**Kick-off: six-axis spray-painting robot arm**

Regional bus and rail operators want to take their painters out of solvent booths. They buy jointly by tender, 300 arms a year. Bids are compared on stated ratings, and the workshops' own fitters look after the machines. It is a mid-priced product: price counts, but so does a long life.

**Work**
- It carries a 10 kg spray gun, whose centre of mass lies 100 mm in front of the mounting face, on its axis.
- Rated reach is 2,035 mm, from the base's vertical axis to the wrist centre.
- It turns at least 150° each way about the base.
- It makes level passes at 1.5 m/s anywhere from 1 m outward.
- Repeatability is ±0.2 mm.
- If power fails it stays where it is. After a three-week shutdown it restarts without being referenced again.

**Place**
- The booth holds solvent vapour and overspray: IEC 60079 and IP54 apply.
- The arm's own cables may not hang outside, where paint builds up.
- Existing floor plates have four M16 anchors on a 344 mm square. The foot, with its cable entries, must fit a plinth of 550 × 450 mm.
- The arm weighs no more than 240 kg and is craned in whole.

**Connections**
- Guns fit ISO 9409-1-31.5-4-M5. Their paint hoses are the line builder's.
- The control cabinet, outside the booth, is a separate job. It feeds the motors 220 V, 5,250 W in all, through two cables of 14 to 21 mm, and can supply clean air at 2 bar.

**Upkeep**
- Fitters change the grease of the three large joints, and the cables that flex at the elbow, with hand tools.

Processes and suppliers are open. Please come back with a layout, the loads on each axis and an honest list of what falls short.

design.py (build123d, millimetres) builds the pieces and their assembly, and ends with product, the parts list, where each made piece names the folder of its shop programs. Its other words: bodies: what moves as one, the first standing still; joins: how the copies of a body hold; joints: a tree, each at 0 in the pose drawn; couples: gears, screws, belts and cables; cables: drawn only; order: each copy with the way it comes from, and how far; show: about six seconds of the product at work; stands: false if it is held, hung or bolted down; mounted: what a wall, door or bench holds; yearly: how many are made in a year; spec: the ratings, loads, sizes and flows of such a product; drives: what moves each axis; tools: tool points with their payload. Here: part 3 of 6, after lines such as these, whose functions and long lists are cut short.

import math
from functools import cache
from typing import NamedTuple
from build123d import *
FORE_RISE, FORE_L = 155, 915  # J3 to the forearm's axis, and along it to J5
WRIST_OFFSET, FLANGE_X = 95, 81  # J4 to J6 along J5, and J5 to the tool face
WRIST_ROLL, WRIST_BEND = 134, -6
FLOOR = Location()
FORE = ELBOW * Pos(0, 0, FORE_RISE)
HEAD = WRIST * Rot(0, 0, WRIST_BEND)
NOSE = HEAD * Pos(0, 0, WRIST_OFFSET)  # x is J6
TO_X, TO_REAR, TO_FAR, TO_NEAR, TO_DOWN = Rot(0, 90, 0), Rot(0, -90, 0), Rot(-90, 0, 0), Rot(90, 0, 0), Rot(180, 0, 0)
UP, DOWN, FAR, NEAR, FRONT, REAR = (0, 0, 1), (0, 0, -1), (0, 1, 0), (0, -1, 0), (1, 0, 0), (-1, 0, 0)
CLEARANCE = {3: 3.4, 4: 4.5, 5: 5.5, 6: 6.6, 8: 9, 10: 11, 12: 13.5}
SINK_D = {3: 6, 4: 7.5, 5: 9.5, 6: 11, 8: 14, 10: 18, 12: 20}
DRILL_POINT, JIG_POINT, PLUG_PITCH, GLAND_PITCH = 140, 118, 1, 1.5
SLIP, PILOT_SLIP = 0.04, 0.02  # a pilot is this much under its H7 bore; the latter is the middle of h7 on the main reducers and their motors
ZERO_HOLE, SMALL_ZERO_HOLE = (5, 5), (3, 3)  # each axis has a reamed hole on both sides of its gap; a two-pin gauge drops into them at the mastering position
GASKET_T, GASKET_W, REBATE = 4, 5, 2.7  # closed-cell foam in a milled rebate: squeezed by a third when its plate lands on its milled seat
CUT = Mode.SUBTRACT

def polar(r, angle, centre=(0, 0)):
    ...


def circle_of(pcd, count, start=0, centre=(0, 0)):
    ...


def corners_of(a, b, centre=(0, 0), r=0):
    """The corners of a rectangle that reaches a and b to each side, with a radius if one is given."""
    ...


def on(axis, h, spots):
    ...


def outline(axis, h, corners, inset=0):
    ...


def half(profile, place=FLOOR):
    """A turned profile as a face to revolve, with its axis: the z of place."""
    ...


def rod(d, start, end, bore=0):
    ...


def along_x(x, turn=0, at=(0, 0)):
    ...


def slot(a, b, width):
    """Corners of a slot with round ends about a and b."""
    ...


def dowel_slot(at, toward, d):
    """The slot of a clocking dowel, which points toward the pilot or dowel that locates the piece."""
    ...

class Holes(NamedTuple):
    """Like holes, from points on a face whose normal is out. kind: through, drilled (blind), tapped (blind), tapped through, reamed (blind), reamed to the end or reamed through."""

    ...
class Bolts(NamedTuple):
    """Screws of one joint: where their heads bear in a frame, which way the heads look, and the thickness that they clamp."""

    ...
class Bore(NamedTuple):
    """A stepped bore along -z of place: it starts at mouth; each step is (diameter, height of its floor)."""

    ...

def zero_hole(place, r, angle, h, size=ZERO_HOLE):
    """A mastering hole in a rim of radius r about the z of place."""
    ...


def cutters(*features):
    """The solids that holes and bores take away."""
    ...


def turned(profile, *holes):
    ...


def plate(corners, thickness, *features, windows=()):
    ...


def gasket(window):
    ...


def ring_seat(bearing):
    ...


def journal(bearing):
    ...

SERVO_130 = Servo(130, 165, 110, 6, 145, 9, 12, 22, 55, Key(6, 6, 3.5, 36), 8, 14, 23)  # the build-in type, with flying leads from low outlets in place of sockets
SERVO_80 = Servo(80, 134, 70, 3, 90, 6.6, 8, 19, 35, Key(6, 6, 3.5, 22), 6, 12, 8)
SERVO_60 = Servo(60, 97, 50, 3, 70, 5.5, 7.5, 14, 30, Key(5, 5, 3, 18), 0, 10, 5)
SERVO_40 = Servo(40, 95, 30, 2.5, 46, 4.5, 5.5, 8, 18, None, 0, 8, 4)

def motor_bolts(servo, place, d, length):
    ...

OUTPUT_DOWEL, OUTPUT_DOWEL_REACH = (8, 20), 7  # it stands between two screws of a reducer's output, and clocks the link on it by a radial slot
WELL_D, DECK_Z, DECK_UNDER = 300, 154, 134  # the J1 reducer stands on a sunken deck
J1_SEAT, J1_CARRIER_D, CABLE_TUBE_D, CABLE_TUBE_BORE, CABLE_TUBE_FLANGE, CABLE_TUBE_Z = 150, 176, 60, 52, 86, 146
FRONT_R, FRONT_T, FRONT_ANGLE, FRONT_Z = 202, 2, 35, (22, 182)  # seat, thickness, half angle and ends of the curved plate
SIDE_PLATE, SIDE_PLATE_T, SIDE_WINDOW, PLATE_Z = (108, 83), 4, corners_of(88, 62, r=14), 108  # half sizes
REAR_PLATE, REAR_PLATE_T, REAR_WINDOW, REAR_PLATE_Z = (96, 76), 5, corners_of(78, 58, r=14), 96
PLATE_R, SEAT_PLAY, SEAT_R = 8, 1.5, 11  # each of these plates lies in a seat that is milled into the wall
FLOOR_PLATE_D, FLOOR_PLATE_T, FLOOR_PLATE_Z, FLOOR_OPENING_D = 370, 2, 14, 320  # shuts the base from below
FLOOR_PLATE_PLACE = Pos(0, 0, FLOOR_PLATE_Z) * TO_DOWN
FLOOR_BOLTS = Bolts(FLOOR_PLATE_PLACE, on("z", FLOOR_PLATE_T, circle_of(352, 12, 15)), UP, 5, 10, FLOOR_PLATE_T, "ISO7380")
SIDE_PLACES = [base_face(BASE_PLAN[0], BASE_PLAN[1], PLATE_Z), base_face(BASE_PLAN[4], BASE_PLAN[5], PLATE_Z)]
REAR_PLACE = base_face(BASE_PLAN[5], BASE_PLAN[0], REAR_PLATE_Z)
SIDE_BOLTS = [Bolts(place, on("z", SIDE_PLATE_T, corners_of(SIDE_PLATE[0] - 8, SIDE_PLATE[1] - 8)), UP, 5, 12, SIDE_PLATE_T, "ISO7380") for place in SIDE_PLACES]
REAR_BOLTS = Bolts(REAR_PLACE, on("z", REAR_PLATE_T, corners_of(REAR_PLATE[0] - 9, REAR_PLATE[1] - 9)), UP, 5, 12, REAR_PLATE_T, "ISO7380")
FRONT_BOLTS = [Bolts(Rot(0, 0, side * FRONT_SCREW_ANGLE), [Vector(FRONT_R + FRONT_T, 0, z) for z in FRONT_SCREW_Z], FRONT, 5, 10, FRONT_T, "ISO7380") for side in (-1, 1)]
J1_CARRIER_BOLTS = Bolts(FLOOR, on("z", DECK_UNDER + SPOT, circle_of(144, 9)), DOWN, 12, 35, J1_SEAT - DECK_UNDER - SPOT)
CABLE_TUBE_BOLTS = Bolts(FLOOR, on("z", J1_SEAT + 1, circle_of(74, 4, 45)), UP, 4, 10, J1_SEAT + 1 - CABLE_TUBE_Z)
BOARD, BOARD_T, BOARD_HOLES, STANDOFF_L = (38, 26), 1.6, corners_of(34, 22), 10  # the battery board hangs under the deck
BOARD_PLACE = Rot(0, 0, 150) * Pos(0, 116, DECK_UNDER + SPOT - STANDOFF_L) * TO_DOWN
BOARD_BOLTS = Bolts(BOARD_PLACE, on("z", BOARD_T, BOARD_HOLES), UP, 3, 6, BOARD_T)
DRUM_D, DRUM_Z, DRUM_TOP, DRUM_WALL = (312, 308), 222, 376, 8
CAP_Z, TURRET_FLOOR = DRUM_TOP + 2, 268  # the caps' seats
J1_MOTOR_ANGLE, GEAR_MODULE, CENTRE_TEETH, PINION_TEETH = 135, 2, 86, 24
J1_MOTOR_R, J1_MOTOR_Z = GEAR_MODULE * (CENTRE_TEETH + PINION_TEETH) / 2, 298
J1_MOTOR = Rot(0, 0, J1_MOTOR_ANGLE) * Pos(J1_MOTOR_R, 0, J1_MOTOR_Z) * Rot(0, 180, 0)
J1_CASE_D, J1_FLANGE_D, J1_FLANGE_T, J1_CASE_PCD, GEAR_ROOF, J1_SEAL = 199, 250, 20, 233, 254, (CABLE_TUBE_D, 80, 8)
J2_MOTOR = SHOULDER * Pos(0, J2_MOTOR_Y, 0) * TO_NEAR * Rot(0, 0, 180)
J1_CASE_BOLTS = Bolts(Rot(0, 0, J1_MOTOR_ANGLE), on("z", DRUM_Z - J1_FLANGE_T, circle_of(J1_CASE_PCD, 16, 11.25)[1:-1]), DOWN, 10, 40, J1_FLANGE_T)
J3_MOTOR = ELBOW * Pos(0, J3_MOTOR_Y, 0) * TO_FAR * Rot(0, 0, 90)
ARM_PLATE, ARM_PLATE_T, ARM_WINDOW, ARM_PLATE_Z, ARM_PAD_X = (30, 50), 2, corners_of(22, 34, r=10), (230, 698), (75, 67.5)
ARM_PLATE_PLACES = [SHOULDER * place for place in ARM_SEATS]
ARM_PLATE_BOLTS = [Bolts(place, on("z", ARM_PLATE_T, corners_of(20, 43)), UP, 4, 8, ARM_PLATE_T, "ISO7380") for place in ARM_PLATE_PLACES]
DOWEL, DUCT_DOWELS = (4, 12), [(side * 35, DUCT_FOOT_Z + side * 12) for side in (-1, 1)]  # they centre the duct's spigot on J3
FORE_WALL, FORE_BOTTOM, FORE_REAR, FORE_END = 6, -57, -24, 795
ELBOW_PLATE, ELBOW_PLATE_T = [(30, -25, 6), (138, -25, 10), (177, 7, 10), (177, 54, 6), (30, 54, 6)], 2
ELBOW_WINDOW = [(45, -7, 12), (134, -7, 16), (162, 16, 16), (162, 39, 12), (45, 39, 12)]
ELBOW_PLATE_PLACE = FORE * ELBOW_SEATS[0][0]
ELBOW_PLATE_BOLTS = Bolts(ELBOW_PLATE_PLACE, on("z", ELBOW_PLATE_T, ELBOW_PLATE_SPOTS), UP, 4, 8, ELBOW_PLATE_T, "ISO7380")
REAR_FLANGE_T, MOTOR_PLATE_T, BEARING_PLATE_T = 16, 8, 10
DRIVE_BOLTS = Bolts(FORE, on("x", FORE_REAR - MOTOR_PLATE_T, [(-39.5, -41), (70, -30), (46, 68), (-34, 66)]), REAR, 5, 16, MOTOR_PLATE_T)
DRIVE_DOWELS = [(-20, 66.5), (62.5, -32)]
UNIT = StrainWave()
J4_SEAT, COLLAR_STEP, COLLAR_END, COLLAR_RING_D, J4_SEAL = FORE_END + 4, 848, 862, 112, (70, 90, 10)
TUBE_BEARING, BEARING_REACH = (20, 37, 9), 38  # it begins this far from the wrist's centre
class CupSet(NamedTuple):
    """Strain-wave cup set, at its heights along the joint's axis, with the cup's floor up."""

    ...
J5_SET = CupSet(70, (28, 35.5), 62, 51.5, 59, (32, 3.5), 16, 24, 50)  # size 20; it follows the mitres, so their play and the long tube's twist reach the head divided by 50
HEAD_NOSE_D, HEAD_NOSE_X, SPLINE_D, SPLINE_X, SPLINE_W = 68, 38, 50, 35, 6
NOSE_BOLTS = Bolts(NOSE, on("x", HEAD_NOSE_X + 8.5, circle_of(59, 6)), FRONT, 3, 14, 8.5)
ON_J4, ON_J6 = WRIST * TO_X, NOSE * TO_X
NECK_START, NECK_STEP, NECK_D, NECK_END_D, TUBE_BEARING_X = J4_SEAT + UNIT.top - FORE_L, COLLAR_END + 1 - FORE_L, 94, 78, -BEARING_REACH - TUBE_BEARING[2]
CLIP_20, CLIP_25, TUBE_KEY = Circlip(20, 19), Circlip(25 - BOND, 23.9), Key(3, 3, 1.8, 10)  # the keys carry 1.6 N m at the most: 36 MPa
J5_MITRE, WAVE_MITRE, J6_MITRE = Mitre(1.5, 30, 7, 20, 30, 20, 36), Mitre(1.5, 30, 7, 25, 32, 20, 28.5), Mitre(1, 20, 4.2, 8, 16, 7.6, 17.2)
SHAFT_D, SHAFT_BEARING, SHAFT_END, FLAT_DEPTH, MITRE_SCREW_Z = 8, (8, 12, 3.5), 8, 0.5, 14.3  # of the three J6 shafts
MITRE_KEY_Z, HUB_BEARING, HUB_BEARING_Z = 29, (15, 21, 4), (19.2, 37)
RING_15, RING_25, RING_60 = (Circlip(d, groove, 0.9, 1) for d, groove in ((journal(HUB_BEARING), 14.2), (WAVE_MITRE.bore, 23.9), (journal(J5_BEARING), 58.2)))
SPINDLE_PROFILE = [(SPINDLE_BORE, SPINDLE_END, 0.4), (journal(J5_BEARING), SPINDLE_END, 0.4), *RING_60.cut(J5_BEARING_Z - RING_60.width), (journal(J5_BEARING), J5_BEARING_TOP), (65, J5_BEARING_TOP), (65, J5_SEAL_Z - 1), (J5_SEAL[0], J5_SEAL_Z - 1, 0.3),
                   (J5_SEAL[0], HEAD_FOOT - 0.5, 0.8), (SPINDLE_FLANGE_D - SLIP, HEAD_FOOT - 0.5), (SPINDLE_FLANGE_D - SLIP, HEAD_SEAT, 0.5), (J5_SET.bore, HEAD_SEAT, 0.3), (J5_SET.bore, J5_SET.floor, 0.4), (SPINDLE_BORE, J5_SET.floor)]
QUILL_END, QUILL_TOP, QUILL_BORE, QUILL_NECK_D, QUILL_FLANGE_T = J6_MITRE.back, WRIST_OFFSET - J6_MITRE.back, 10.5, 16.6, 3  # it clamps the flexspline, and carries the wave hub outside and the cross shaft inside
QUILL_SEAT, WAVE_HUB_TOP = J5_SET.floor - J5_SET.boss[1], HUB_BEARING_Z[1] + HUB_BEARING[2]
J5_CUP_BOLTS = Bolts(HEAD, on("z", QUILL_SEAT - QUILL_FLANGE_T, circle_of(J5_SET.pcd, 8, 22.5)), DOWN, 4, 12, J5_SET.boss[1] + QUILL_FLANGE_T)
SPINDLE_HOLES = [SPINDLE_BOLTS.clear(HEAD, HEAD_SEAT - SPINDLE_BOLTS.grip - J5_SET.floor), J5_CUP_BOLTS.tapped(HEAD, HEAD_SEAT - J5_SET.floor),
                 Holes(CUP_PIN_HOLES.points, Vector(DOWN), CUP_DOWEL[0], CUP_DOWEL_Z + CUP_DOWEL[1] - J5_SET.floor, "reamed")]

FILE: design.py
QUILL_PROFILE = [(QUILL_BORE, QUILL_END + SHAFT_BEARING[2]), (ring_seat(SHAFT_BEARING), QUILL_END + SHAFT_BEARING[2]), (ring_seat(SHAFT_BEARING), QUILL_END, 0.3), (journal(HUB_BEARING), QUILL_END, 0.3),
                 *RING_15.cut(HUB_BEARING_Z[0] - RING_15.width), (journal(HUB_BEARING), WAVE_HUB_TOP), (QUILL_NECK_D, WAVE_HUB_TOP), (QUILL_NECK_D, QUILL_SEAT - QUILL_FLANGE_T), (J5_SET.boss[0], QUILL_SEAT - QUILL_FLANGE_T, 0.3),
                 (J5_SET.boss[0], QUILL_SEAT, 0.5), (J5_SET.bore - PILOT_SLIP, QUILL_SEAT), (J5_SET.bore - PILOT_SLIP, QUILL_TOP, 0.5), (ring_seat(SHAFT_BEARING), QUILL_TOP, 0.3),
                 (ring_seat(SHAFT_BEARING), QUILL_TOP - SHAFT_BEARING[2]), (QUILL_BORE, QUILL_TOP - SHAFT_BEARING[2])]
QUILL_HOLES = [J5_CUP_BOLTS.clear(HEAD)._replace(depth=QUILL_FLANGE_T)]
WAVE_HUB_END, WAVE_HUB_BORE, WAVE_HUB_D = 17, 19, 29
WAVE_HUB_PROFILE = [(WAVE_HUB_BORE, HUB_BEARING_Z[0] + HUB_BEARING[2]), (ring_seat(HUB_BEARING), HUB_BEARING_Z[0] + HUB_BEARING[2]), (ring_seat(HUB_BEARING), WAVE_HUB_END, 0.3), (WAVE_MITRE.bore, WAVE_HUB_END, 0.3),
                    *RING_25.cut(WAVE_MITRE.front - RING_25.width), (WAVE_MITRE.bore, J5_SET.spline_z[1]), (WAVE_HUB_D, J5_SET.spline_z[1]), (WAVE_HUB_D, WAVE_HUB_TOP, 0.5), (ring_seat(HUB_BEARING), WAVE_HUB_TOP, 0.3),
                    (ring_seat(HUB_BEARING), HUB_BEARING_Z[1]), (WAVE_HUB_BORE, HUB_BEARING_Z[1])]


def shaft(profile, *holes, keys=(), flats=()):
    """A turned piece with keyways of (diameter, height), and flats of (diameter, height, length)."""
    with BuildPart() as piece:
        add(turned(profile, *holes))
        for d, z in keys:
            extrude(outline("x", d / 2 - TUBE_KEY.sunk, TUBE_KEY.slot(z)), TUBE_KEY.height, dir=FRONT, mode=CUT)
        for d, z, length in flats:
            extrude(outline("x", d / 2 - FLAT_DEPTH, corners_of(d / 2, length / 2, (0, z))), 1, dir=FRONT, mode=CUT)
    return piece.part


def make_spindle():
    return turned(SPINDLE_PROFILE, *SPINDLE_HOLES)


def make_quill():
    return turned(QUILL_PROFILE, *QUILL_HOLES)


def make_wave_hub():
    return shaft(WAVE_HUB_PROFILE, keys=[(WAVE_MITRE.bore, MITRE_KEY_Z)])


def pin_profile(d, start, end):
    return [(0, start), (d, start, 0.4), (d, end, 0.4), (0, end)]


CROSS_SHAFT_PROFILE = pin_profile(SHAFT_D, SHAFT_END, WRIST_OFFSET - SHAFT_END)
CROSS_SHAFT_FLATS = [(SHAFT_D, z, 5) for z in (MITRE_SCREW_Z, WRIST_OFFSET - MITRE_SCREW_Z)]


def make_cross_shaft():
    return shaft(CROSS_SHAFT_PROFILE, flats=CROSS_SHAFT_FLATS)


CUP_FLOOR, CUP_BOSS, CUP_BORE, CUP_PCD, WAVE_HUB, WAVE_BORE = 58.2, (23, 3), 11, 17, (14.6, 4), 6
SPLINE_END, WAVE_X = SPLINE_X + SPLINE_W, SPLINE_X - WAVE_HUB[1]
J6_SET = CupSet(SPLINE_D, (SPLINE_X, SPLINE_END), 44, 35.5, CUP_FLOOR, CUP_BOSS, CUP_BORE, CUP_PCD, 80)  # size 14
INPUT_BEARING_X = (J6_MITRE.back, WAVE_X - 1 - SHAFT_BEARING[2])
INPUT_SHAFT_PROFILE = [(0, SHAFT_END), (journal(SHAFT_BEARING), SHAFT_END, 0.4), (journal(SHAFT_BEARING), WAVE_X - 1), (9.5, WAVE_X - 1), (9.5, WAVE_X), (WAVE_BORE, WAVE_X), (WAVE_BORE, SPLINE_END, 0.4), (0, SPLINE_END)]
INPUT_SHAFT_FLATS = [(SHAFT_D, MITRE_SCREW_Z, 5), (WAVE_BORE, WAVE_X + 2.2, 4)]


def make_input_shaft():
    return shaft(INPUT_SHAFT_PROFILE, flats=INPUT_SHAFT_FLATS)


CARRIER_X = 25.5
CARRIER_BOLTS = Bolts(NOSE, on("x", CARRIER_X, circle_of(J6_SET.spline_pcd, 6, 30)), REAR, 3, 20, SPLINE_END - CARRIER_X)

CARRIER_PROFILE = [(QUILL_BORE, INPUT_BEARING_X[0] + SHAFT_BEARING[2]), (ring_seat(SHAFT_BEARING), INPUT_BEARING_X[0] + SHAFT_BEARING[2]), (ring_seat(SHAFT_BEARING), INPUT_BEARING_X[0], 0.3), (18, INPUT_BEARING_X[0], 0.5), (18, CARRIER_X),
                   (SPLINE_D - SLIP, CARRIER_X, 0.5), (SPLINE_D - SLIP, SPLINE_X), (37, SPLINE_X), (37, WAVE_X - 1), (ring_seat(SHAFT_BEARING), WAVE_X - 1, 0.3), (ring_seat(SHAFT_BEARING), INPUT_BEARING_X[1]), (QUILL_BORE, INPUT_BEARING_X[1])]
CARRIER_HOLES = [CARRIER_BOLTS.clear(ON_J6)]


def make_input_carrier():
    return turned(CARRIER_PROFILE, *CARRIER_HOLES)


NOSE_STEP, NOSE_END, NOSE_D, J6_BEARING, J6_BEARING_X, SNAP_RING = 50, 75.5, 50, (25, 41, 8), 61.5, (39, 42.5, 0.9)
J6_SEAL = (40, 47, 4)  # it runs on the flange's rim
J6_SEAL_X = NOSE_END - J6_SEAL[2]
J6_BEARING_END = J6_BEARING_X + J6_BEARING[2]
NOSE_PROFILE = [(37, SPLINE_END), (SPLINE_D, SPLINE_END), (SPLINE_D, HEAD_NOSE_X, 0.3), (HEAD_NOSE_D, HEAD_NOSE_X), (HEAD_NOSE_D, NOSE_STEP, 1), (NOSE_D, NOSE_STEP), (NOSE_D, NOSE_END, 0.4), (J6_SEAL[1], NOSE_END, 0.3),
                (J6_SEAL[1], J6_SEAL_X), (ring_seat(J6_BEARING), J6_SEAL_X, 0.3),
                (ring_seat(J6_BEARING), J6_BEARING_END + 1), (SNAP_RING[1], J6_BEARING_END + 1), (SNAP_RING[1], J6_BEARING_END), (ring_seat(J6_BEARING), J6_BEARING_END), (ring_seat(J6_BEARING), J6_BEARING_X), (37, J6_BEARING_X)]
NOSE_HOLES = [NOSE_BOLTS.clear(ON_J6, NOSE_STEP - HEAD_NOSE_X - NOSE_BOLTS.grip), CARRIER_BOLTS.tapped(ON_J6), zero_hole(FLOOR, NOSE_D / 2, -90, NOSE_STEP + 7, SMALL_ZERO_HOLE)]


def make_nose():
    return turned(NOSE_PROFILE, *NOSE_HOLES)


FLANGE_D, FLANGE_RECESS, FLANGE_PCD, FLANGE_BACK = 40, (20, 4), 31.5, J6_SEAL_X - 0.5  # ISO 9409-1-31.5-4-M5
CUP_WASHER_D, CUP_WASHER_T = 25, 2
CUP_WASHER_X = CUP_FLOOR - CUP_BOSS[1] - CUP_WASHER_T
CUP_BOLTS = Bolts(NOSE, on("x", CUP_WASHER_X, circle_of(CUP_PCD, 6)), REAR, 4, 12, CUP_FLOOR - CUP_WASHER_X)  # class 12.9 at 6.5 kN, on a hardened washer: they hold 50 N m dry and 33 greasy
FLANGE_PROFILE = [(0, CUP_FLOOR - 2.5), (CUP_BORE - SLIP, CUP_FLOOR - 2.5, 0.4), (CUP_BORE - SLIP, CUP_FLOOR), (journal(J6_BEARING), CUP_FLOOR, 0.3), *CLIP_25.cut(J6_BEARING_X - CLIP_25.width), (journal(J6_BEARING), J6_BEARING_END), (29, J6_BEARING_END),
                  (29, FLANGE_BACK), (FLANGE_D, FLANGE_BACK, 0.4), (FLANGE_D, FLANGE_X, 0.6), (FLANGE_RECESS[0], FLANGE_X, 0.4), (FLANGE_RECESS[0], FLANGE_X - FLANGE_RECESS[1]), (0, FLANGE_X - FLANGE_RECESS[1])]
FLANGE_HOLES = [CUP_BOLTS.tapped(ON_J6), Holes(on("z", FLANGE_X, circle_of(FLANGE_PCD, 4, 45)), Vector(UP), 5, 6.4, "tapped"),
                Holes(on("z", FLANGE_X, circle_of(FLANGE_PCD, 1)), Vector(UP), 5, 6, "reamed"), zero_hole(FLOOR, FLANGE_D / 2, -90, FLANGE_X - 3, SMALL_ZERO_HOLE)]


def make_tool_flange():
    return turned(FLANGE_PROFILE, *FLANGE_HOLES)


CUP_WASHER_PLACE = ON_J6 * Pos(0, 0, CUP_WASHER_X)
CUP_WASHER_HOLES = [CUP_BOLTS.clear(CUP_WASHER_PLACE)]


def make_cup_washer():
    return turned(rod(CUP_WASHER_D, 0, CUP_WASHER_T), *CUP_WASHER_HOLES)


# ---------------------------------------------------------------- wrist drive: a cartridge with three motors and their belts in the elbow housing
class BeltStage(NamedTuple):
    """An HTD 3M belt and its pulleys, whose origins lie in the plane of the belt, with their hubs down."""

    teeth: int
    width: float
    pulleys: tuple  # teeth on the shaft and on the motor
    centres: float
    angle: float  # from the shaft to the motor
    face: float
    rim: float
    hub_end: float
    screw_z: float


BELT_PITCH = 3
WIDE, NARROW = BeltStage(92, 9, (60, 40), 62.27, 26, 10.3, 1.2, -13.85, -10.1), BeltStage(38, 6, (20, 22), 25.48, -100, 6.6, 0.5, -10.7, -7.3)
MOTOR_SPOT, J6_MOTOR_SPOT = (polar(stage.centres, stage.angle) for stage in (WIDE, NARROW))
BELT_REACH, J6_BELT_REACH = 29, 14.3  # from a motor's face to its belt
SLIDE_T, SLIDE_TRAVEL = 5, 2  # each motor stands on a slotted slide, which moves this far each way to slacken and tension its belt
SLIDE = [(30, 30, 3), (-45, 30, 3), (-45, 11, 3), (-30, 11, 3), (-30, -43.5, 3), (-14, -43.5, 3), (-14, -30, 3), (14, -30, 3), (14, -43.5, 3), (30, -43.5, 5)]
J6_SLIDE = [(21, 21, 3), (-21, 21, 3), (-34, 16, 3), (-34, 0, 3), (-21, 0, 3), (-21, -21, 3), (34, -23, 3), (34, -5, 3), (21, -5, 3)]
SLIDE_EARS, J6_SLIDE_EARS = [(-37, 19), (-22, -37), (22, -37)], [(-27.5, 8), (27.5, -14)]
POST_D, POST_BAR_D, POST_SPIGOT, POST_GRIP, POSTS = 12, 13, 6, 5, [(45, -26), (0, 51), (-34, 26)]  # the posts stand in bored pockets of both plates
REAR_PLATE_X, FRONT_PLATE_X = FORE_REAR - MOTOR_PLATE_T, 32
FRONT_PLATE_END = FRONT_PLATE_X + BEARING_PLATE_T
REAR_MOTOR_X, J4_MOTOR_X = REAR_PLATE_X - SLIDE_T, FRONT_PLATE_END + SLIDE_T
J4_BELT_X, J5_BELT_X, J6_BELT_X = J4_MOTOR_X - BELT_REACH, REAR_MOTOR_X + BELT_REACH, REAR_MOTOR_X + J6_BELT_REACH
MOTOR_PLATE_PLACE, BEARING_PLATE_PLACE = (FORE * along_x(x) for x in (REAR_PLATE_X, FRONT_PLATE_X))
SLIDE_PLACES, J6_SLIDE_PLACE = [FORE * along_x(x, 0, MOTOR_SPOT) for x in (FRONT_PLATE_END, REAR_MOTOR_X)], FORE * along_x(REAR_MOTOR_X, 0, J6_MOTOR_SPOT)
POST_PLACES = [FORE * along_x(REAR_PLATE_X + POST_GRIP, 0, post) for post in POSTS]
J4_MOTOR, J5_MOTOR, J6_MOTOR = FORE * along_x(J4_MOTOR_X, -90, MOTOR_SPOT) * TO_DOWN, FORE * along_x(REAR_MOTOR_X, -90, MOTOR_SPOT), J6_SLIDE_PLACE
J4_BELT, J5_BELT, J6_BELT = FORE * along_x(J4_BELT_X, WIDE.angle) * TO_DOWN, FORE * along_x(J5_BELT_X, WIDE.angle), FORE * along_x(J6_BELT_X, NARROW.angle)
J5_ROTOR, J4_ROTOR = (belt * Pos(WIDE.centres, 0, -BELT_REACH) for belt in (J5_BELT, J4_BELT))
J6_ROTOR = J6_BELT * Pos(NARROW.centres, 0, -J6_BELT_REACH)
OUTER_TUBE, INNER_TUBE = FORE * along_x(0, WIDE.angle), FORE * along_x(0, WRIST_ROLL + 90)
J4_MOTOR_BOLTS, J5_MOTOR_BOLTS, J6_MOTOR_BOLTS = motor_bolts(SERVO_60, J4_MOTOR, 5, 12), motor_bolts(SERVO_60, J5_MOTOR, 5, 12), motor_bolts(SERVO_40, J6_MOTOR, 4, 10)
J4_SLIDE_BOLTS = Bolts(SLIDE_PLACES[0], on("z", SLIDE_T, SLIDE_EARS), UP, 5, 14, SLIDE_T)
J5_SLIDE_BOLTS = Bolts(SLIDE_PLACES[1], on("z", 0, SLIDE_EARS), DOWN, 5, 14, SLIDE_T)
J6_SLIDE_BOLTS = Bolts(J6_SLIDE_PLACE, on("z", 0, J6_SLIDE_EARS), DOWN, 5, 14, SLIDE_T)
POST_BOLTS = [Bolts(FORE, on("x", x, POSTS), out, 5, 14, POST_GRIP) for x, out in ((REAR_PLATE_X, REAR), (FRONT_PLATE_END, FRONT))]
POST_L = FRONT_PLATE_END - REAR_PLATE_X - 2 * POST_GRIP
POST_PROFILE = [(0, 0), (POST_D - SLIP, 0, 0.4), (POST_D - SLIP, POST_SPIGOT), (POST_BAR_D, POST_SPIGOT), (POST_BAR_D, POST_L - POST_SPIGOT), (POST_D - SLIP, POST_L - POST_SPIGOT), (POST_D - SLIP, POST_L, 0.4), (0, POST_L)]
POST_HOLES = [bolts._replace(points=bolts.points[:1]).tapped(POST_PLACES[0]) for bolts in POST_BOLTS]
J4_BEARING = (40, 52, 7)  # the cartridge's only bearing seat: the J5 tube runs in the J4 tube, and the J6 shaft in the J5 tube
MOTOR_PLATE = [(-45, -47, 6), (36, -47, 6), (42, -37, 6), (77, -37, 6), (77, -25, 6), (90, -12, 6), (90, 58, 6), (58, 58, 6), (52, 74, 6), (38, 74, 6), (30, 60, 6), (-6, 60, 6), (-13, 72, 6), (-45, 72, 10)]
BEARING_PLATE = [(-44, 34, 6), (-44, 16, 6), (-30, -24, 12), (-8, -35, 12), (54, -35, 6), (54, -3, 5), (71, -3, 5), (71, -16, 4), (86, -16, 5), (86, 60, 6), (-12, 60, 6)]
CABLE_SLOT_Z, CABLE_SLOT_W, SLOT_BUSH_T = -12.5, 16, 1  # a nylon bush lines the leads' slot, flush with both faces
CABLE_SLOT, SLOT_BUSH_BORE = (slot((55, CABLE_SLOT_Z), (63, CABLE_SLOT_Z), w) for w in (CABLE_SLOT_W, CABLE_SLOT_W - 2 * SLOT_BUSH_T))
# A guard stands between the leads and the lower runs of both wide belts, 3 from their backs; its tabs are set in slots of both plates.
GUARD_ANGLE, GUARD_R, GUARD_T, GUARD_ENDS, GUARD_TABS, GUARD_TAB_L = 35, 32.5, 2, (14, 79), [(16, 26), (71, 77)], 3
GUARD_PLACE = FORE * Plane((0, *polar(GUARD_R, GUARD_ANGLE - 90)), x_dir=(0, *polar(1, GUARD_ANGLE)), z_dir=(0, *polar(1, GUARD_ANGLE - 90))).location
GUARD_SLOTS = [slot(*(polar(s, GUARD_ANGLE, polar(GUARD_R + GUARD_T / 2, GUARD_ANGLE - 90)) for s in tab), GUARD_T + 0.2) for tab in GUARD_TABS]
GUARD_SLOT_DEPTH = GUARD_TAB_L + 0.3
MOTOR_WINDOW = slot(*(polar(WIDE.centres + side * SLIDE_TRAVEL, WIDE.angle) for side in (-1, 1)), 42)
J6_WINDOW = slot((0, 0), polar(NARROW.centres + SLIDE_TRAVEL, NARROW.angle), 28)
MOTOR_PLATE_WINDOWS = [MOTOR_WINDOW, J6_WINDOW, CABLE_SLOT]
MOTOR_PLATE_CUTS = [*(Bore(Pos(*post), MOTOR_PLATE_T, [(POST_D, POST_GRIP)], 0.3) for post in POSTS), POST_BOLTS[0].clear(MOTOR_PLATE_PLACE), DRIVE_BOLTS.clear(MOTOR_PLATE_PLACE),
                    *(bolts.tapped(MOTOR_PLATE_PLACE, MOTOR_PLATE_T) for bolts in (J5_SLIDE_BOLTS, J6_SLIDE_BOLTS)), Holes(on("z", MOTOR_PLATE_T, DRIVE_DOWELS[:1]), Vector(UP), DOWEL[0], MOTOR_PLATE_T, "reamed through")]
DRIVE_DOWEL_SLOT = dowel_slot(*DRIVE_DOWELS[::-1], DOWEL[0])  # the first dowel locates the cartridge, the second clocks it
BEARING_PLATE_CUTS = [Bore(TO_DOWN, 0, [(ring_seat(J4_BEARING), -J4_BEARING[2]), (J4_BEARING[1] - 4, -BEARING_PLATE_T)], 0.3), *(Bore(Pos(*post) * TO_DOWN, 0, [(POST_D, POST_GRIP - BEARING_PLATE_T)], 0.3) for post in POSTS),
                      POST_BOLTS[1].clear(BEARING_PLATE_PLACE), J4_SLIDE_BOLTS.tapped(BEARING_PLATE_PLACE, BEARING_PLATE_T)]


def slide_slots(ears, stage):
    return [slot(*(polar(side * SLIDE_TRAVEL, stage.angle, ear) for side in (-1, 1)), CLEARANCE[J4_SLIDE_BOLTS.d]) for ear in ears]


def slide_holes(servo, bolts, place):
    return [Holes([Vector(0, 0, SLIDE_T)], Vector(UP), servo.pilot + 0.2, SLIDE_T), bolts.tapped(place, SLIDE_T)]


SLIDE_SLOTS, SLIDE_HOLES = slide_slots(SLIDE_EARS, WIDE), slide_holes(SERVO_60, J4_MOTOR_BOLTS, SLIDE_PLACES[0])
J6_SLIDE_SLOTS, J6_SLIDE_HOLES = slide_slots(J6_SLIDE_EARS, NARROW), slide_holes(SERVO_40, J6_MOTOR_BOLTS, J6_SLIDE_PLACE)


def guard_edge(x, out):
    tabs = [corner for a, b in GUARD_TABS for corner in ((a, x), (a, x + out * GUARD_TAB_L), (b, x + out * GUARD_TAB_L), (b, x))]
    return [(GUARD_ENDS[0], x), *tabs, (GUARD_ENDS[1], x)]


GUARD = guard_edge(FORE_REAR + 0.1, -1) + guard_edge(FRONT_PLATE_X - 0.1, 1)[::-1]


def make_belt_guard():
    with BuildPart() as guard:
        extrude(outline("z", 0, GUARD), GUARD_T, dir=UP)
    return guard.part


def slotted(blank, face, inward):
    with BuildPart() as piece:
        add(blank)
        for guard_slot in GUARD_SLOTS:
            extrude(outline("z", face, guard_slot), GUARD_SLOT_DEPTH, dir=inward, mode=CUT)
    return piece.part


def make_motor_plate():
    return slotted(plate(MOTOR_PLATE, MOTOR_PLATE_T, *MOTOR_PLATE_CUTS, windows=[*MOTOR_PLATE_WINDOWS, DRIVE_DOWEL_SLOT]), MOTOR_PLATE_T, DOWN)


def make_slot_bush():
    return plate(CABLE_SLOT, MOTOR_PLATE_T, windows=[SLOT_BUSH_BORE])


def make_bearing_plate():
    return slotted(plate(BEARING_PLATE, BEARING_PLATE_T, *BEARING_PLATE_CUTS, windows=[MOTOR_WINDOW]), 0, UP)


def make_motor_slide():
    return plate(SLIDE, SLIDE_T, *SLIDE_HOLES, windows=SLIDE_SLOTS)


def make_j6_slide():
    return plate(J6_SLIDE, SLIDE_T, *J6_SLIDE_HOLES, windows=J6_SLIDE_SLOTS)


def make_drive_post():
    return turned(POST_PROFILE, *POST_HOLES)


J4_INPUT_X = J4_SEAT + UNIT.input_z
J4_TUBE_D, J4_TUBE_BORE, J4_TUBE_X, J4_SOCKET, J4_SHOULDER = 42, 34, (J4_BELT_X - 7, J4_INPUT_X - 4.5), (ring_seat(TUBE_BEARING), 25), FRONT_PLATE_X + J4_BEARING[2]
DRIVE_PIN, DRIVE_PIN_X, DRIVE_SLOT_W = (4, 8), J4_TUBE_X[1] - 6, 4.05  # the tube's slots slide on two pins and take up the forearm's length
DRIVE_PIN_R, PIN_SLEEVE = J4_TUBE_D / 2 - DRIVE_PIN[1] - 0.2, (J4_TUBE_D + 0.05, 45, 15)  # the pins stand in blind holes, and a sleeve over the slots shuts them in
J4_TUBE_PROFILE = [(J4_TUBE_BORE, J4_TUBE_X[0] + TUBE_BEARING[2]), (J4_SOCKET[0], J4_TUBE_X[0] + TUBE_BEARING[2]), (J4_SOCKET[0], J4_TUBE_X[0], 0.3), (journal(J4_BEARING), J4_TUBE_X[0], 0.4),
                   (journal(J4_BEARING), J4_SHOULDER), (J4_TUBE_D, J4_SHOULDER), (J4_TUBE_D, J4_TUBE_X[1] - 1), (J4_SOCKET[0], J4_TUBE_X[1] - 1, 0.5),
                   (J4_SOCKET[0], J4_TUBE_X[1] - J4_SOCKET[1]), (J4_TUBE_BORE, J4_TUBE_X[1] - J4_SOCKET[1])]
J4_TUBE_FLATS = [(J4_BEARING[0], J4_BELT_X - WIDE.screw_z, 6)]
DRIVE_SLOT = slot((0, DRIVE_PIN_X - 1), (0, DRIVE_PIN_X + 12), DRIVE_SLOT_W)


def make_j4_tube():
    with BuildPart() as tube:
        add(shaft(J4_TUBE_PROFILE, flats=J4_TUBE_FLATS))
        extrude(outline("x", 0, DRIVE_SLOT), J4_TUBE_D, dir=FRONT, both=True, mode=CUT)
    return tube.part


J4_HUB_X = J4_INPUT_X - 15.5
J4_HUB_BOLTS = Bolts(OUTER_TUBE, on("z", J4_HUB_X, circle_of(UNIT.input_pcd, 6, 30)), DOWN, 3, 20, J4_INPUT_X - J4_HUB_X)
J4_HUB_PROFILE = [(UNIT.bore, J4_HUB_X, 0.3), (J4_SOCKET[0] - 0.06, J4_HUB_X, 1), (J4_SOCKET[0] - 0.06, J4_TUBE_X[1]), (J4_TUBE_D, J4_TUBE_X[1]), (J4_TUBE_D, J4_INPUT_X + 3, 0.5), (UNIT.input, J4_INPUT_X + 3, 0.4), (UNIT.input, J4_INPUT_X), (UNIT.bore, J4_INPUT_X)]
PIN_HOLES = [Holes([Vector(side * J4_TUBE_D / 2, 0, DRIVE_PIN_X)], Vector(side, 0, 0), DRIVE_PIN[0], J4_TUBE_D / 2 - DRIVE_PIN_R, "reamed to the end") for side in (1, -1)]
J4_HUB_HOLES = [J4_HUB_BOLTS.clear(OUTER_TUBE), *PIN_HOLES]


def make_j4_hub():
    return turned(J4_HUB_PROFILE, *J4_HUB_HOLES)


# Only the bearing in the wrist holds the J5 tube lengthwise; it slides in the three that the J4 tube carries. The middle one is pushed to depth with a mandrel, in a rubber bush that grips the tube's drawn bore.
# The three shafts whirl together, first at 8000 to 9100 rpm with soft or stiff bearings; their top speeds are 3600, 3700 and 6200.
MIDDLE_BEARING, MIDDLE_BEARING_X = (20, 32, 7), 376
J5_TUBE_D, J5_TUBE_BORE, END_BEARING, SLEEVE_X, SLEEVE_L = J5_MITRE.bore, 14, (8, 16, 5), J6_BELT_X - NARROW.hub_end, 2
J5_TUBE_X = (SLEEVE_X + SLEEVE_L, FORE_L - J6_MITRE.back)
J5_TUBE_KEY, J5_TUBE_CLIPS = FORE_L - MITRE_KEY_Z, [J5_BELT_X - WIDE.hub_end, FORE_L + TUBE_BEARING_X - CLIP_20.width, FORE_L - J5_MITRE.front]
J5_TUBE_FLATS = [(J5_TUBE_D, J5_BELT_X - WIDE.screw_z, 6)]
J5_TUBE_PROFILE = [(J5_TUBE_BORE, J5_TUBE_X[0] + END_BEARING[2]), (ring_seat(END_BEARING), J5_TUBE_X[0] + END_BEARING[2]), (ring_seat(END_BEARING), J5_TUBE_X[0], 0.3), (J5_TUBE_D, J5_TUBE_X[0], 0.4), *(p for x in J5_TUBE_CLIPS for p in CLIP_20.cut(x)),
                   (J5_TUBE_D, J5_TUBE_X[1], 0.4), (ring_seat(END_BEARING), J5_TUBE_X[1], 0.3), (ring_seat(END_BEARING), J5_TUBE_X[1] - END_BEARING[2]), (J5_TUBE_BORE, J5_TUBE_X[1] - END_BEARING[2])]
# Two ball bearings between spacers steady the J6 shaft, in rubber bushes that take up the tube's drawn bore: between them it whirls at 10000 rpm.
SPACER_D, SPACER_L = 9.5, 296.5  # the spacers have end play, warm or cold, so they never press the end bearings apart
STEADY_PITCH = (J5_TUBE_X[1] - J5_TUBE_X[0] - 2 * END_BEARING[2] + SHAFT_BEARING[2]) / 3
SPACER_X = [J5_TUBE_X[0] + END_BEARING[2] + k * STEADY_PITCH for k in range(3)]
STEADY_X = [x - SHAFT_BEARING[2] for x in SPACER_X[1:]]


def make_j5_tube():
    return shaft(J5_TUBE_PROFILE, keys=[(J5_TUBE_D, J5_TUBE_KEY)], flats=J5_TUBE_FLATS)


J6_SHAFT_PROFILE = pin_profile(SHAFT_D, J6_BELT_X - NARROW.face / 2, FORE_L - SHAFT_END)
J6_SHAFT_FLATS = [(SHAFT_D, J6_BELT_X - NARROW.screw_z, 5), (SHAFT_D, FORE_L - MITRE_SCREW_Z, 5)]


def make_j6_shaft():
    return shaft(J6_SHAFT_PROFILE, flats=J6_SHAFT_FLATS)


# ---------------------------------------------------------------- spur gears and cable tube
GEAR_Z, GEAR_W, GEAR_BORE_D, GEAR_BACKLASH, PRESSURE_ANGLE = 232, 18, 72, 0.08, 20
CENTRE_GEAR_PLACE = Pos(0, 0, GEAR_Z) * Rot(0, 0, J1_MOTOR_ANGLE + 180 / CENTRE_TEETH)
CENTRE_GEAR_BOLTS = Bolts(CENTRE_GEAR_PLACE, on("z", GEAR_W - 6, circle_of(84, 6)), UP, 5, 20, GEAR_W - 6)
CENTRE_GEAR_PROFILE = [(GEAR_BORE_D, 0, 0.5), (GEAR_MODULE * (CENTRE_TEETH + 2), 0, 0.5), (GEAR_MODULE * (CENTRE_TEETH + 2), GEAR_W, 0.5), (GEAR_BORE_D, GEAR_W, 0.5)]
PULLER_HOLES = Holes(on("z", GEAR_W, circle_of(130, 4)), Vector(UP), 6.6, GEAR_W)
CENTRE_GEAR_HOLES = [CENTRE_GEAR_BOLTS.clear(CENTRE_GEAR_PLACE, GEAR_W - CENTRE_GEAR_BOLTS.grip), PULLER_HOLES]
PINION_END, PINION_STEP, WASHER = J1_MOTOR_Z - GEAR_Z - 1, SERVO_130.shaft_l + 0.5, (8.4, 26, 4)  # along the motor's shaft; a hardened washer spans the bore and clamps the pinion to the shaft's shoulder
PINION_PROFILE = [(SERVO_130.shaft, SERVO_130.pilot_h + 1, 0.5), (36, SERVO_130.pilot_h + 1, 0.5), (36, PINION_END - GEAR_W), (GEAR_MODULE * (PINION_TEETH + 2), PINION_END - GEAR_W, 0.5), (GEAR_MODULE * (PINION_TEETH + 2), PINION_END, 0.5),
                  (WASHER[1] + 2, PINION_END, 0.5), (WASHER[1] + 2, PINION_STEP), (SERVO_130.shaft, PINION_STEP)]


def flank(module, teeth, r):
    """Half the angle, in degrees, that an involute tooth is thick at radius r."""
    base = module * teeth / 2 * math.cos(math.radians(PRESSURE_ANGLE))
    involute = lambda a: math.tan(a) - a
    return math.degrees((math.pi / 2 - GEAR_BACKLASH / module) / teeth + involute(math.radians(PRESSURE_ANGLE)) - involute(math.acos(min(base / r, 1))))


def toothed(module, teeth, z):
    """The outline of a spur gear with a tooth on +x; the flanks end in the hob's fillet."""
    pitch, edges = module * teeth / 2, []
    radii = [pitch + module * h for h in (-0.75, 0.1, 1.05)]
    root, foot = pitch - 1.25 * module, 180 / teeth * 0.79
    for k in range(teeth):
        at = lambda r, a: Vector(*polar(r, 360 * k / teeth + a), z)
        rise, fall = ([at(r, side * flank(module, teeth, r)) for r in radii] for side in (-1, 1))
        edges += [Edge.make_line(at(root, -foot), rise[0]), Edge.make_three_point_arc(*rise), Edge.make_line(rise[2], fall[2]), Edge.make_three_point_arc(*fall[::-1]),
                  Edge.make_line(fall[0], at(root, foot)), Edge.make_line(at(root, foot), at(root, 360 / teeth - foot))]
    return Face(Wire(edges))


def make_centre_gear():
    with BuildPart() as gear:
        add(turned(CENTRE_GEAR_PROFILE, *CENTRE_GEAR_HOLES))
        extrude(toothed(GEAR_MODULE, CENTRE_TEETH, -1), GEAR_W + 2, dir=UP, mode=Mode.INTERSECT)
    return gear.part


def make_pinion():
    with BuildPart() as pinion:
        revolve(**half(PINION_PROFILE))
        extrude(toothed(GEAR_MODULE, PINION_TEETH, 0), PINION_END + 1, dir=UP, mode=Mode.INTERSECT)
        extrude(outline("z", 0, SERVO_130.key.hub_way(SERVO_130.shaft)), PINION_END, dir=UP, mode=CUT)
    return pinion.part


O_RING_CORD, O_RING_SINK, O_RING_GROOVE = 2.5, 2, 3.2


def o_ring_groove(d, z):
    low, high = z - O_RING_GROOVE / 2, z + O_RING_GROOVE / 2
    return [(d, low), (d - 2 * O_RING_SINK, low), (d - 2 * O_RING_SINK, high), (d, high)]


CABLE_TUBE_TOP, CABLE_TUBE_FOOT, TUBE_O_RING_Z = TURRET_FLOOR + 4, DECK_UNDER + 1, DECK_UNDER + 7
CABLE_TUBE_PROFILE = [(CABLE_TUBE_BORE, CABLE_TUBE_FOOT, 1), (CABLE_TUBE_D - SLIP, CABLE_TUBE_FOOT, 0.5), *o_ring_groove(CABLE_TUBE_D - SLIP, TUBE_O_RING_Z), (CABLE_TUBE_D - SLIP, CABLE_TUBE_Z),
                      (CABLE_TUBE_FLANGE, CABLE_TUBE_Z, 0.5), (CABLE_TUBE_FLANGE, J1_SEAT + 1, 0.5), (CABLE_TUBE_D, J1_SEAT + 1), (CABLE_TUBE_D, CABLE_TUBE_TOP, 1.5), (CABLE_TUBE_BORE, CABLE_TUBE_TOP, 1)]
CABLE_TUBE_HOLES = [CABLE_TUBE_BOLTS.clear(FLOOR)]


def make_cable_tube():
    return turned(CABLE_TUBE_PROFILE, *CABLE_TUBE_HOLES)


# ---------------------------------------------------------------- plates and board
SIDE_PLATE_RECESS, SIDE_PLATE_DEPTH = corners_of(SIDE_PLATE[0] - 16, SIDE_PLATE[1] - 14, r=10), 1
SIDE_PLATE_HOLES = [SIDE_BOLTS[0].clear(SIDE_PLACES[0])]


def make_side_plate():
    with BuildPart() as side:
        add(plate(corners_of(*SIDE_PLATE, r=PLATE_R), SIDE_PLATE_T, *SIDE_PLATE_HOLES))
        extrude(outline("z", SIDE_PLATE_T, SIDE_PLATE_RECESS), SIDE_PLATE_DEPTH, dir=DOWN, mode=CUT)
    return side.part


FRONT_PLATE_ANGLE, FRONT_PLATE_Z = FRONT_ANGLE - 0.4, (FRONT_Z[0] + 1.5, FRONT_Z[1] - 1.5)


def make_front_plate():
    with BuildPart() as front:
        revolve(**half(rod(2 * (FRONT_R + FRONT_T), *FRONT_PLATE_Z, 2 * FRONT_R), Rot(0, 0, -FRONT_PLATE_ANGLE)), revolution_arc=2 * FRONT_PLATE_ANGLE)
        add(cutters(*(bolts.clear(FLOOR)._replace(depth=2 * FRONT_T) for bolts in FRONT_BOLTS)), mode=CUT)
    return front.part


# Two connectors of size 16B stand on the inside of their plate, in the purged base. The cabinet's two cables come into their housings through Ex glands
CONNECTOR, CONNECTOR_HOLES, CONNECTOR_BODY, CONNECTOR_H, CONNECTOR_SPOTS = (56.5, 21.5), (51.5, 16), (46.5, 21), (45, 85), [(-10, 16), (-10, -32)]  # heights of the housing and its plug
CONNECTOR_PLACES = [REAR_PLACE * Pos(*at) * TO_DOWN * Rot(0, 0, turn) for at, turn in zip(CONNECTOR_SPOTS, (0, 180))]
CONNECTOR_BOLTS = Bolts(REAR_PLACE, on("z", -5, [s for at in CONNECTOR_SPOTS for s in corners_of(*CONNECTOR_HOLES, at)]), DOWN, 4, 10, 5)
CONNECTOR_ENTRY, GLAND_BORE = Holes([Vector(20, 0, 0)], Vector(DOWN), 32, 9, fine=GLAND_PITCH), 20
GLANDS = Bolts(REAR_PLACE, [(REAR_PLACE.inverse() * place * Pos(CONNECTOR_ENTRY.points[0].X, 0, -REAR_PLATE_T)).position for place in CONNECTOR_PLACES], UP, CONNECTOR_ENTRY.d, 13, REAR_PLATE_T, "gland")
# Purge air comes in at 2 bar, goes by five tubes to the far ends of the four motor caps and of the forearm, and flows back along the harness to the vent
PURGE_X = 62
AIR_INLET = Bolts(REAR_PLACE, [Vector(PURGE_X, 42, REAR_PLATE_T)], UP, 10, 12, 0, "plug")
SENSOR_SOCKET = Bolts(REAR_PLACE, [Vector(PURGE_X, 18, REAR_PLATE_T)], UP, 16, 10, 0, "gland")
PRESSURE_SWITCH = Bolts(REAR_PLACE, [Vector(PURGE_X, -8, 0)], DOWN, 10, 6, 0, "plug")
VENT = Bolts(REAR_PLACE, [Vector(PURGE_X, -39, 0)], DOWN, 20, 8, 0, "gland")
VENT_BORE, SWITCH_L, MANIFOLD_L, MANIFOLD_OUTLETS = 14, 42, 24, circle_of(12, 5)
MANIFOLD_PLACE, MANIFOLD_THREAD = AIR_INLET.places()[0] * Pos(0, 0, -REAR_PLATE_T) * TO_DOWN, Holes([Vector()], Vector(DOWN), AIR_INLET.d, 9, fine=PLUG_PITCH)
CONNECTOR_PLATE_HOLES = [REAR_BOLTS.clear(REAR_PLACE), Holes(GLANDS.points, Vector(UP), GLANDS.d + 0.5, REAR_PLATE_T), CONNECTOR_BOLTS.tapped(REAR_PLACE, REAR_PLATE_T), *(port.tapped(REAR_PLACE, REAR_PLATE_T) for port in (AIR_INLET, SENSOR_SOCKET, PRESSURE_SWITCH, VENT))]


def make_connector_plate():
    return plate(corners_of(*REAR_PLATE, r=PLATE_R), REAR_PLATE_T, *CONNECTOR_PLATE_HOLES)


FLOOR_PLATE_HOLES = [FLOOR_BOLTS.clear(FLOOR_PLATE_PLACE)]


def make_floor_plate():
    return turned(rod(FLOOR_PLATE_D, 0, FLOOR_PLATE_T), *FLOOR_PLATE_HOLES)


def make_floor_gasket():
    return turned(rod(FLOOR_OPENING_D + 2 * GASKET_W, 0, GASKET_T, FLOOR_OPENING_D))


def make_side_gasket():
    return gasket(SIDE_WINDOW)


def make_connector_gasket():
    return gasket(REAR_WINDOW)


def make_arm_gasket():
    return gasket(ARM_WINDOW)


def make_elbow_gasket():
    return gasket(ELBOW_WINDOW)


ARM_PLATE_HOLES = [ARM_PLATE_BOLTS[0].clear(ARM_PLATE_PLACES[0])]
ELBOW_PLATE_HOLES = [ELBOW_PLATE_BOLTS.clear(ELBOW_PLATE_PLACE)]


def make_arm_plate():
    return plate(corners_of(*ARM_PLATE, r=8), ARM_PLATE_T, *ARM_PLATE_HOLES)


def make_elbow_plate():
    return plate(ELBOW_PLATE, ELBOW_PLATE_T, *ELBOW_PLATE_HOLES)


BOARD_HOLE_D, BOARD_PLUG, CELL_SPOTS = 3.2, (20, 21), [(-26, 5.5), (-26, -12.5)]
PEG_SPOTS, CELL, CELL_TRAY = ((2.75, 6), (49.25, -6)), (14.5, 50.5), (28, 8.5, 8)  # the cell's diameter and length; its holder's half sizes and height
HOLDER_PEGS = Holes(on("z", BOARD_T, [(x + u, y + v) for x, y in CELL_SPOTS for u, v in PEG_SPOTS]), Vector(UP), 2.6, BOARD_T)


def make_battery_board():
    return plate(corners_of(*BOARD), BOARD_T, BOARD_BOLTS.clear(BOARD_PLACE)._replace(d=BOARD_HOLE_D), HOLDER_PEGS)


@cache
def make_battery_cell():
    """A cell in its holder, drawn as one block; the holder's two pegs stand in the board."""
    (d, length), (a, b, height), middle = CELL, CELL_TRAY, sum(u for u, _ in PEG_SPOTS) / 2
    with BuildPart() as cell:
        extrude(outline("z", 0, corners_of(a, b, (middle, 0))), height, dir=UP)
        revolve(**half(rod(d, middle - length / 2, middle + length / 2), along_x(0, 0, (0, d / 2 + 1))))
        for peg in PEG_SPOTS:
            revolve(**half(rod(2.5, -BOARD_T, 1), Pos(*peg)))
    return cell.part

# ---------------------------------------------------------------- bought units, with the outside sizes of their class
J1_FACE_RING, J2_FACE_RING, J3_FACE_RING = 104, 70, 60  # O-rings in the reducers' output faces, inside the screws


def face_groove(bore):
    """An O-ring's groove in the underside, in a profile that runs outward."""
    return [(bore, 0), (bore, O_RING_SINK), (bore + 2 * O_RING_GROOVE, O_RING_SINK), (bore + 2 * O_RING_GROOVE, 0)]


def race(d, start, end, gap=0):
    """A unit's own bearing, drawn as a ridge in a rising profile; with a gap, its track."""
    return [(d + 2 * gap, start - gap), (d + 6 + 2 * gap, start - gap), (d + 6 + 2 * gap, end + gap), (d + 2 * gap, end + gap)]


def make_o_ring(bore, cord):
    with BuildPart() as ring:
        Torus((bore + cord) / 2, cord / 2)
    return ring.part


def servo_block(servo, start, end, inset=0):
    """A length of the motor's body, relieved at the corners for its screws."""
    with BuildPart() as block:
        extrude(outline("z", start, corners_of(servo.frame / 2, servo.frame / 2, r=servo.corner), inset), end - start, dir=UP)
        for a, b in zip(circle_of(servo.pcd, 4, 45), circle_of(2 * servo.frame, 4, 45)):
            extrude(outline("z", -servo.length, slot(a, b, 1.7 * servo.hole)), servo.length - servo.flange, dir=UP, mode=CUT)
    return block.part


def servo_socket(servo, encoder):
    outlet, s = servo.outlet(encoder), servo.socket / 2
    return dict(to_extrude=outline("z", outlet.Z, corners_of(s + 2, s, (outlet.X - 2, outlet.Y), s / 2)), amount=0.14 * servo.length, dir=DOWN)


def rotor_profile(servo, gap=0):
    """Shaft, magnet rotor and brake disc; with a gap, their room."""
    d, drum = servo.shaft + 6 * bool(servo.end_thread) + 2 * gap, servo.frame / 2 + 2 * gap
    z = [-servo.length * f + gap * side for f, side in ((0.78, -1), (0.72, -1), (0.68, 1), (0.55, -1), (0.14, 1))]
    end = [(d, servo.pilot_h + 1), (servo.shaft, servo.pilot_h + 1)] if servo.end_thread else []
    return [(0, z[0]), (d, z[0]), (d, z[1]), (drum, z[1]), (drum, z[2]), (d, z[2]), (d, z[3]), (drum, z[3]), (drum, z[4]), (d, z[4]), *end, (servo.shaft + 2 * gap, servo.shaft_l, 0.5), (0, servo.shaft_l)]


def end_hole(servo):
    return Holes([Vector(0, 0, servo.shaft_l)], Vector(UP), servo.end_thread, 2.6 * servo.end_thread, "tapped")


@cache
def make_servo_case(servo):
    pilot = servo.pilot - (PILOT_SLIP if servo.end_thread else SLIP)
    with BuildPart() as case:
        add(servo_block(servo, -0.82 * servo.length, 0))
        revolve(**half([(0, 0), (pilot, 0), *(o_ring_groove(pilot, servo.pilot_h / 2) if servo.pilot_h > 5 else ()), (pilot, servo.pilot_h, 0.5), (0, servo.pilot_h)]))
        extrude(**servo_socket(servo, False))
        revolve(**half(rotor_profile(servo, 0.1)), mode=CUT)
        add(cutters(Holes(on("z", 0, circle_of(servo.pcd, 4, 45)), Vector(UP), servo.hole, servo.flange)), mode=CUT)
    return case.part


@cache
def make_servo_encoder(servo):
    with BuildPart() as encoder:
        add(servo_block(servo, -servo.length, -0.82 * servo.length, 1.5))
        extrude(**servo_socket(servo, True))
    return encoder.part


@cache
def make_servo_rotor(servo):
    key = servo.key
    with BuildPart() as rotor:
        add(shaft(rotor_profile(servo), *([end_hole(servo)] if servo.end_thread else []), flats=[] if key else [(servo.shaft, servo.shaft_l - 7, 14)]))
        if key:
            extrude(outline("x", servo.shaft / 2 - key.sunk, key.slot(servo.shaft_l - 3 - key.length / 2)), key.height, dir=FRONT)
    return rotor.part


J1_UNIT = Pos(0, 0, J1_SEAT)  # hollow cycloidal reducer of size 100C
J1_UNIT_TOP, J1_UNIT_BORE, J1_SLEEVE_FLANGE, J1_UNIT_RATIO = GEAR_Z - 2 - J1_SEAT, 71, (96, 11), 36.75
J1_O_RING_Z, J1_SLEEVE_Z = DRUM_Z + 4 - J1_SEAT, GEAR_Z - J1_SEAT - J1_SLEEVE_FLANGE[1]


def make_j1_carrier():
    recess = J1_SLEEVE_FLANGE[0] + 1
    return turned([(CABLE_TUBE_FLANGE + 2, 6), (CABLE_TUBE_FLANGE + 2, 0), *face_groove(J1_FACE_RING), (J1_CARRIER_D - PILOT_SLIP, 0, 0.5), *race(J1_CARRIER_D - PILOT_SLIP, 30, 50), (J1_CARRIER_D - PILOT_SLIP, J1_UNIT_TOP - 1),
                   (recess, J1_UNIT_TOP - 1), (recess, J1_SLEEVE_Z - 0.1), (J1_UNIT_BORE, J1_SLEEVE_Z - 0.1), *race(J1_UNIT_BORE - 0.2, 40, 50, 0.1)[::-1], (J1_UNIT_BORE, 6)], J1_CARRIER_BOLTS.tapped(J1_UNIT))


def make_j1_case():
    bore, d, top = J1_CARRIER_D - PILOT_SLIP + 0.2, J1_CASE_D - PILOT_SLIP, DRUM_Z - J1_SEAT
    return turned([(bore, 6), (d, 6, 1), (d, top - J1_FLANGE_T), (J1_FLANGE_D, top - J1_FLANGE_T, 1), (J1_FLANGE_D, top, 1), (d, top), *o_ring_groove(d, J1_O_RING_Z), (d, J1_UNIT_TOP, 1), (bore, J1_UNIT_TOP),
                   *race(J1_CARRIER_D - PILOT_SLIP, 30, 50, 0.1)[::-1]], J1_CASE_BOLTS.clear(J1_UNIT))


def make_j1_sleeve():
    bore, flange = CABLE_TUBE_D + 2, J1_SLEEVE_FLANGE[1]
    return turned([(bore, -70), (J1_UNIT_BORE - 0.2, -70), *race(J1_UNIT_BORE - 0.2, J1_SEAT + 40 - GEAR_Z, J1_SEAT + 50 - GEAR_Z), (J1_UNIT_BORE - 0.2, -flange), (J1_SLEEVE_FLANGE[0], -flange), (J1_SLEEVE_FLANGE[0], 0), (GEAR_BORE_D - SLIP, 0), (GEAR_BORE_D - SLIP, 4, 0.5), (bore, 4)],
                  CENTRE_GEAR_BOLTS.tapped(CENTRE_GEAR_PLACE, flange))


def make_cycloidal_case(unit, holes):
    bore, d, (low, high) = unit.output - PILOT_SLIP + 0.2, unit.body - PILOT_SLIP, unit.flange_z
    return turned([(bore, 5), (d, 5, 1), (d, low), (unit.flange, low, 0.5), (unit.flange, high, 0.5), (d, high), *o_ring_groove(d, high + 6), (d, unit.length, 1), (bore, unit.length), *race(unit.output - PILOT_SLIP, 8, 18, 0.1)[::-1]], holes)


def make_cycloidal_output(unit, ring, holes):
    d = unit.output - PILOT_SLIP
    return turned([(unit.sun + 1, 0), *face_groove(ring), (d, 0, 0.5), *race(d, 8, 18), (d, unit.length - 2), (unit.sun + 1, unit.length - 2, 1)], holes,
                  unit.dowel_hole(FLOOR, DOWN, OUTPUT_DOWEL[1] - OUTPUT_DOWEL_REACH))


SUN_WEB = 8


def make_sun_gear(unit, servo):
    start, floor = servo.pilot_h + 1, servo.shaft_l + 0.5
    with BuildPart() as sun:
        revolve(**half([(servo.shaft, start, 0.5), (unit.sun, start), (unit.sun, floor + 15, 1), (SINK_D[servo.end_thread], floor + 15), (SINK_D[servo.end_thread], floor + SUN_WEB),
                        (CLEARANCE[servo.end_thread], floor + SUN_WEB), (CLEARANCE[servo.end_thread], floor), (servo.shaft, floor)]))
        extrude(outline("z", start, servo.key.hub_way(servo.shaft)), floor - start, dir=UP, mode=CUT)
    return sun.part


PINION_BOLT = Bolts(J1_MOTOR, [Vector(0, 0, PINION_STEP + WASHER[2])], UP, 8, 20, WASHER[2], "DIN7984")  # its low head stays inside the pinion
J2_SUN_BOLT = Bolts(J2_MOTOR, [Vector(0, 0, SERVO_130.shaft_l + 0.5 + SUN_WEB)], UP, 8, 25, SUN_WEB)
J3_SUN_BOLT = Bolts(J3_MOTOR, [Vector(0, 0, SERVO_80.shaft_l + 0.5 + SUN_WEB)], UP, 6, 20, SUN_WEB)
UNIT_OUTPUT_HOLES = Holes(on("z", UNIT.top, circle_of(UNIT.output_pcd, 8, 22.5)), Vector(UP), 4, 7, "tapped")
UNIT_INPUT_HOLES = Holes(on("z", UNIT.input_z, circle_of(UNIT.input_pcd, 6, 30)), Vector(DOWN), 3, 5.2, "tapped through")


@cache
def make_unit_housing():
    d, bore = UNIT.body - SLIP, UNIT.shaft + 0.2
    return turned([(bore, -UNIT.depth), (d, -UNIT.depth, 0.8), (d, 0), (UNIT.flange, 0), (UNIT.flange, UNIT.flange_t), (d, UNIT.flange_t), (d, UNIT.top - 1, 0.8), (UNIT.output + 0.2, UNIT.top - 1),
                   *race(UNIT.output, 8, 13, 0.1)[::-1], (UNIT.output + 0.2, 2), (bore, 2), *race(UNIT.shaft, -18, -8, 0.1)[::-1]],
                  Holes(on("z", 0, circle_of(UNIT.pcd, 12, 15)), Vector(DOWN), 3.5, UNIT.flange_t))


@cache
def make_unit_output():
    bore = UNIT.shaft + 0.4
    return turned([(bore, 2.1), (UNIT.output, 2.1), *race(UNIT.output, 8, 13), (UNIT.output, UNIT.top, 0.5), (UNIT.recess, UNIT.top), (UNIT.recess, UNIT.top - 2), (bore, UNIT.top - 2)], UNIT_OUTPUT_HOLES)
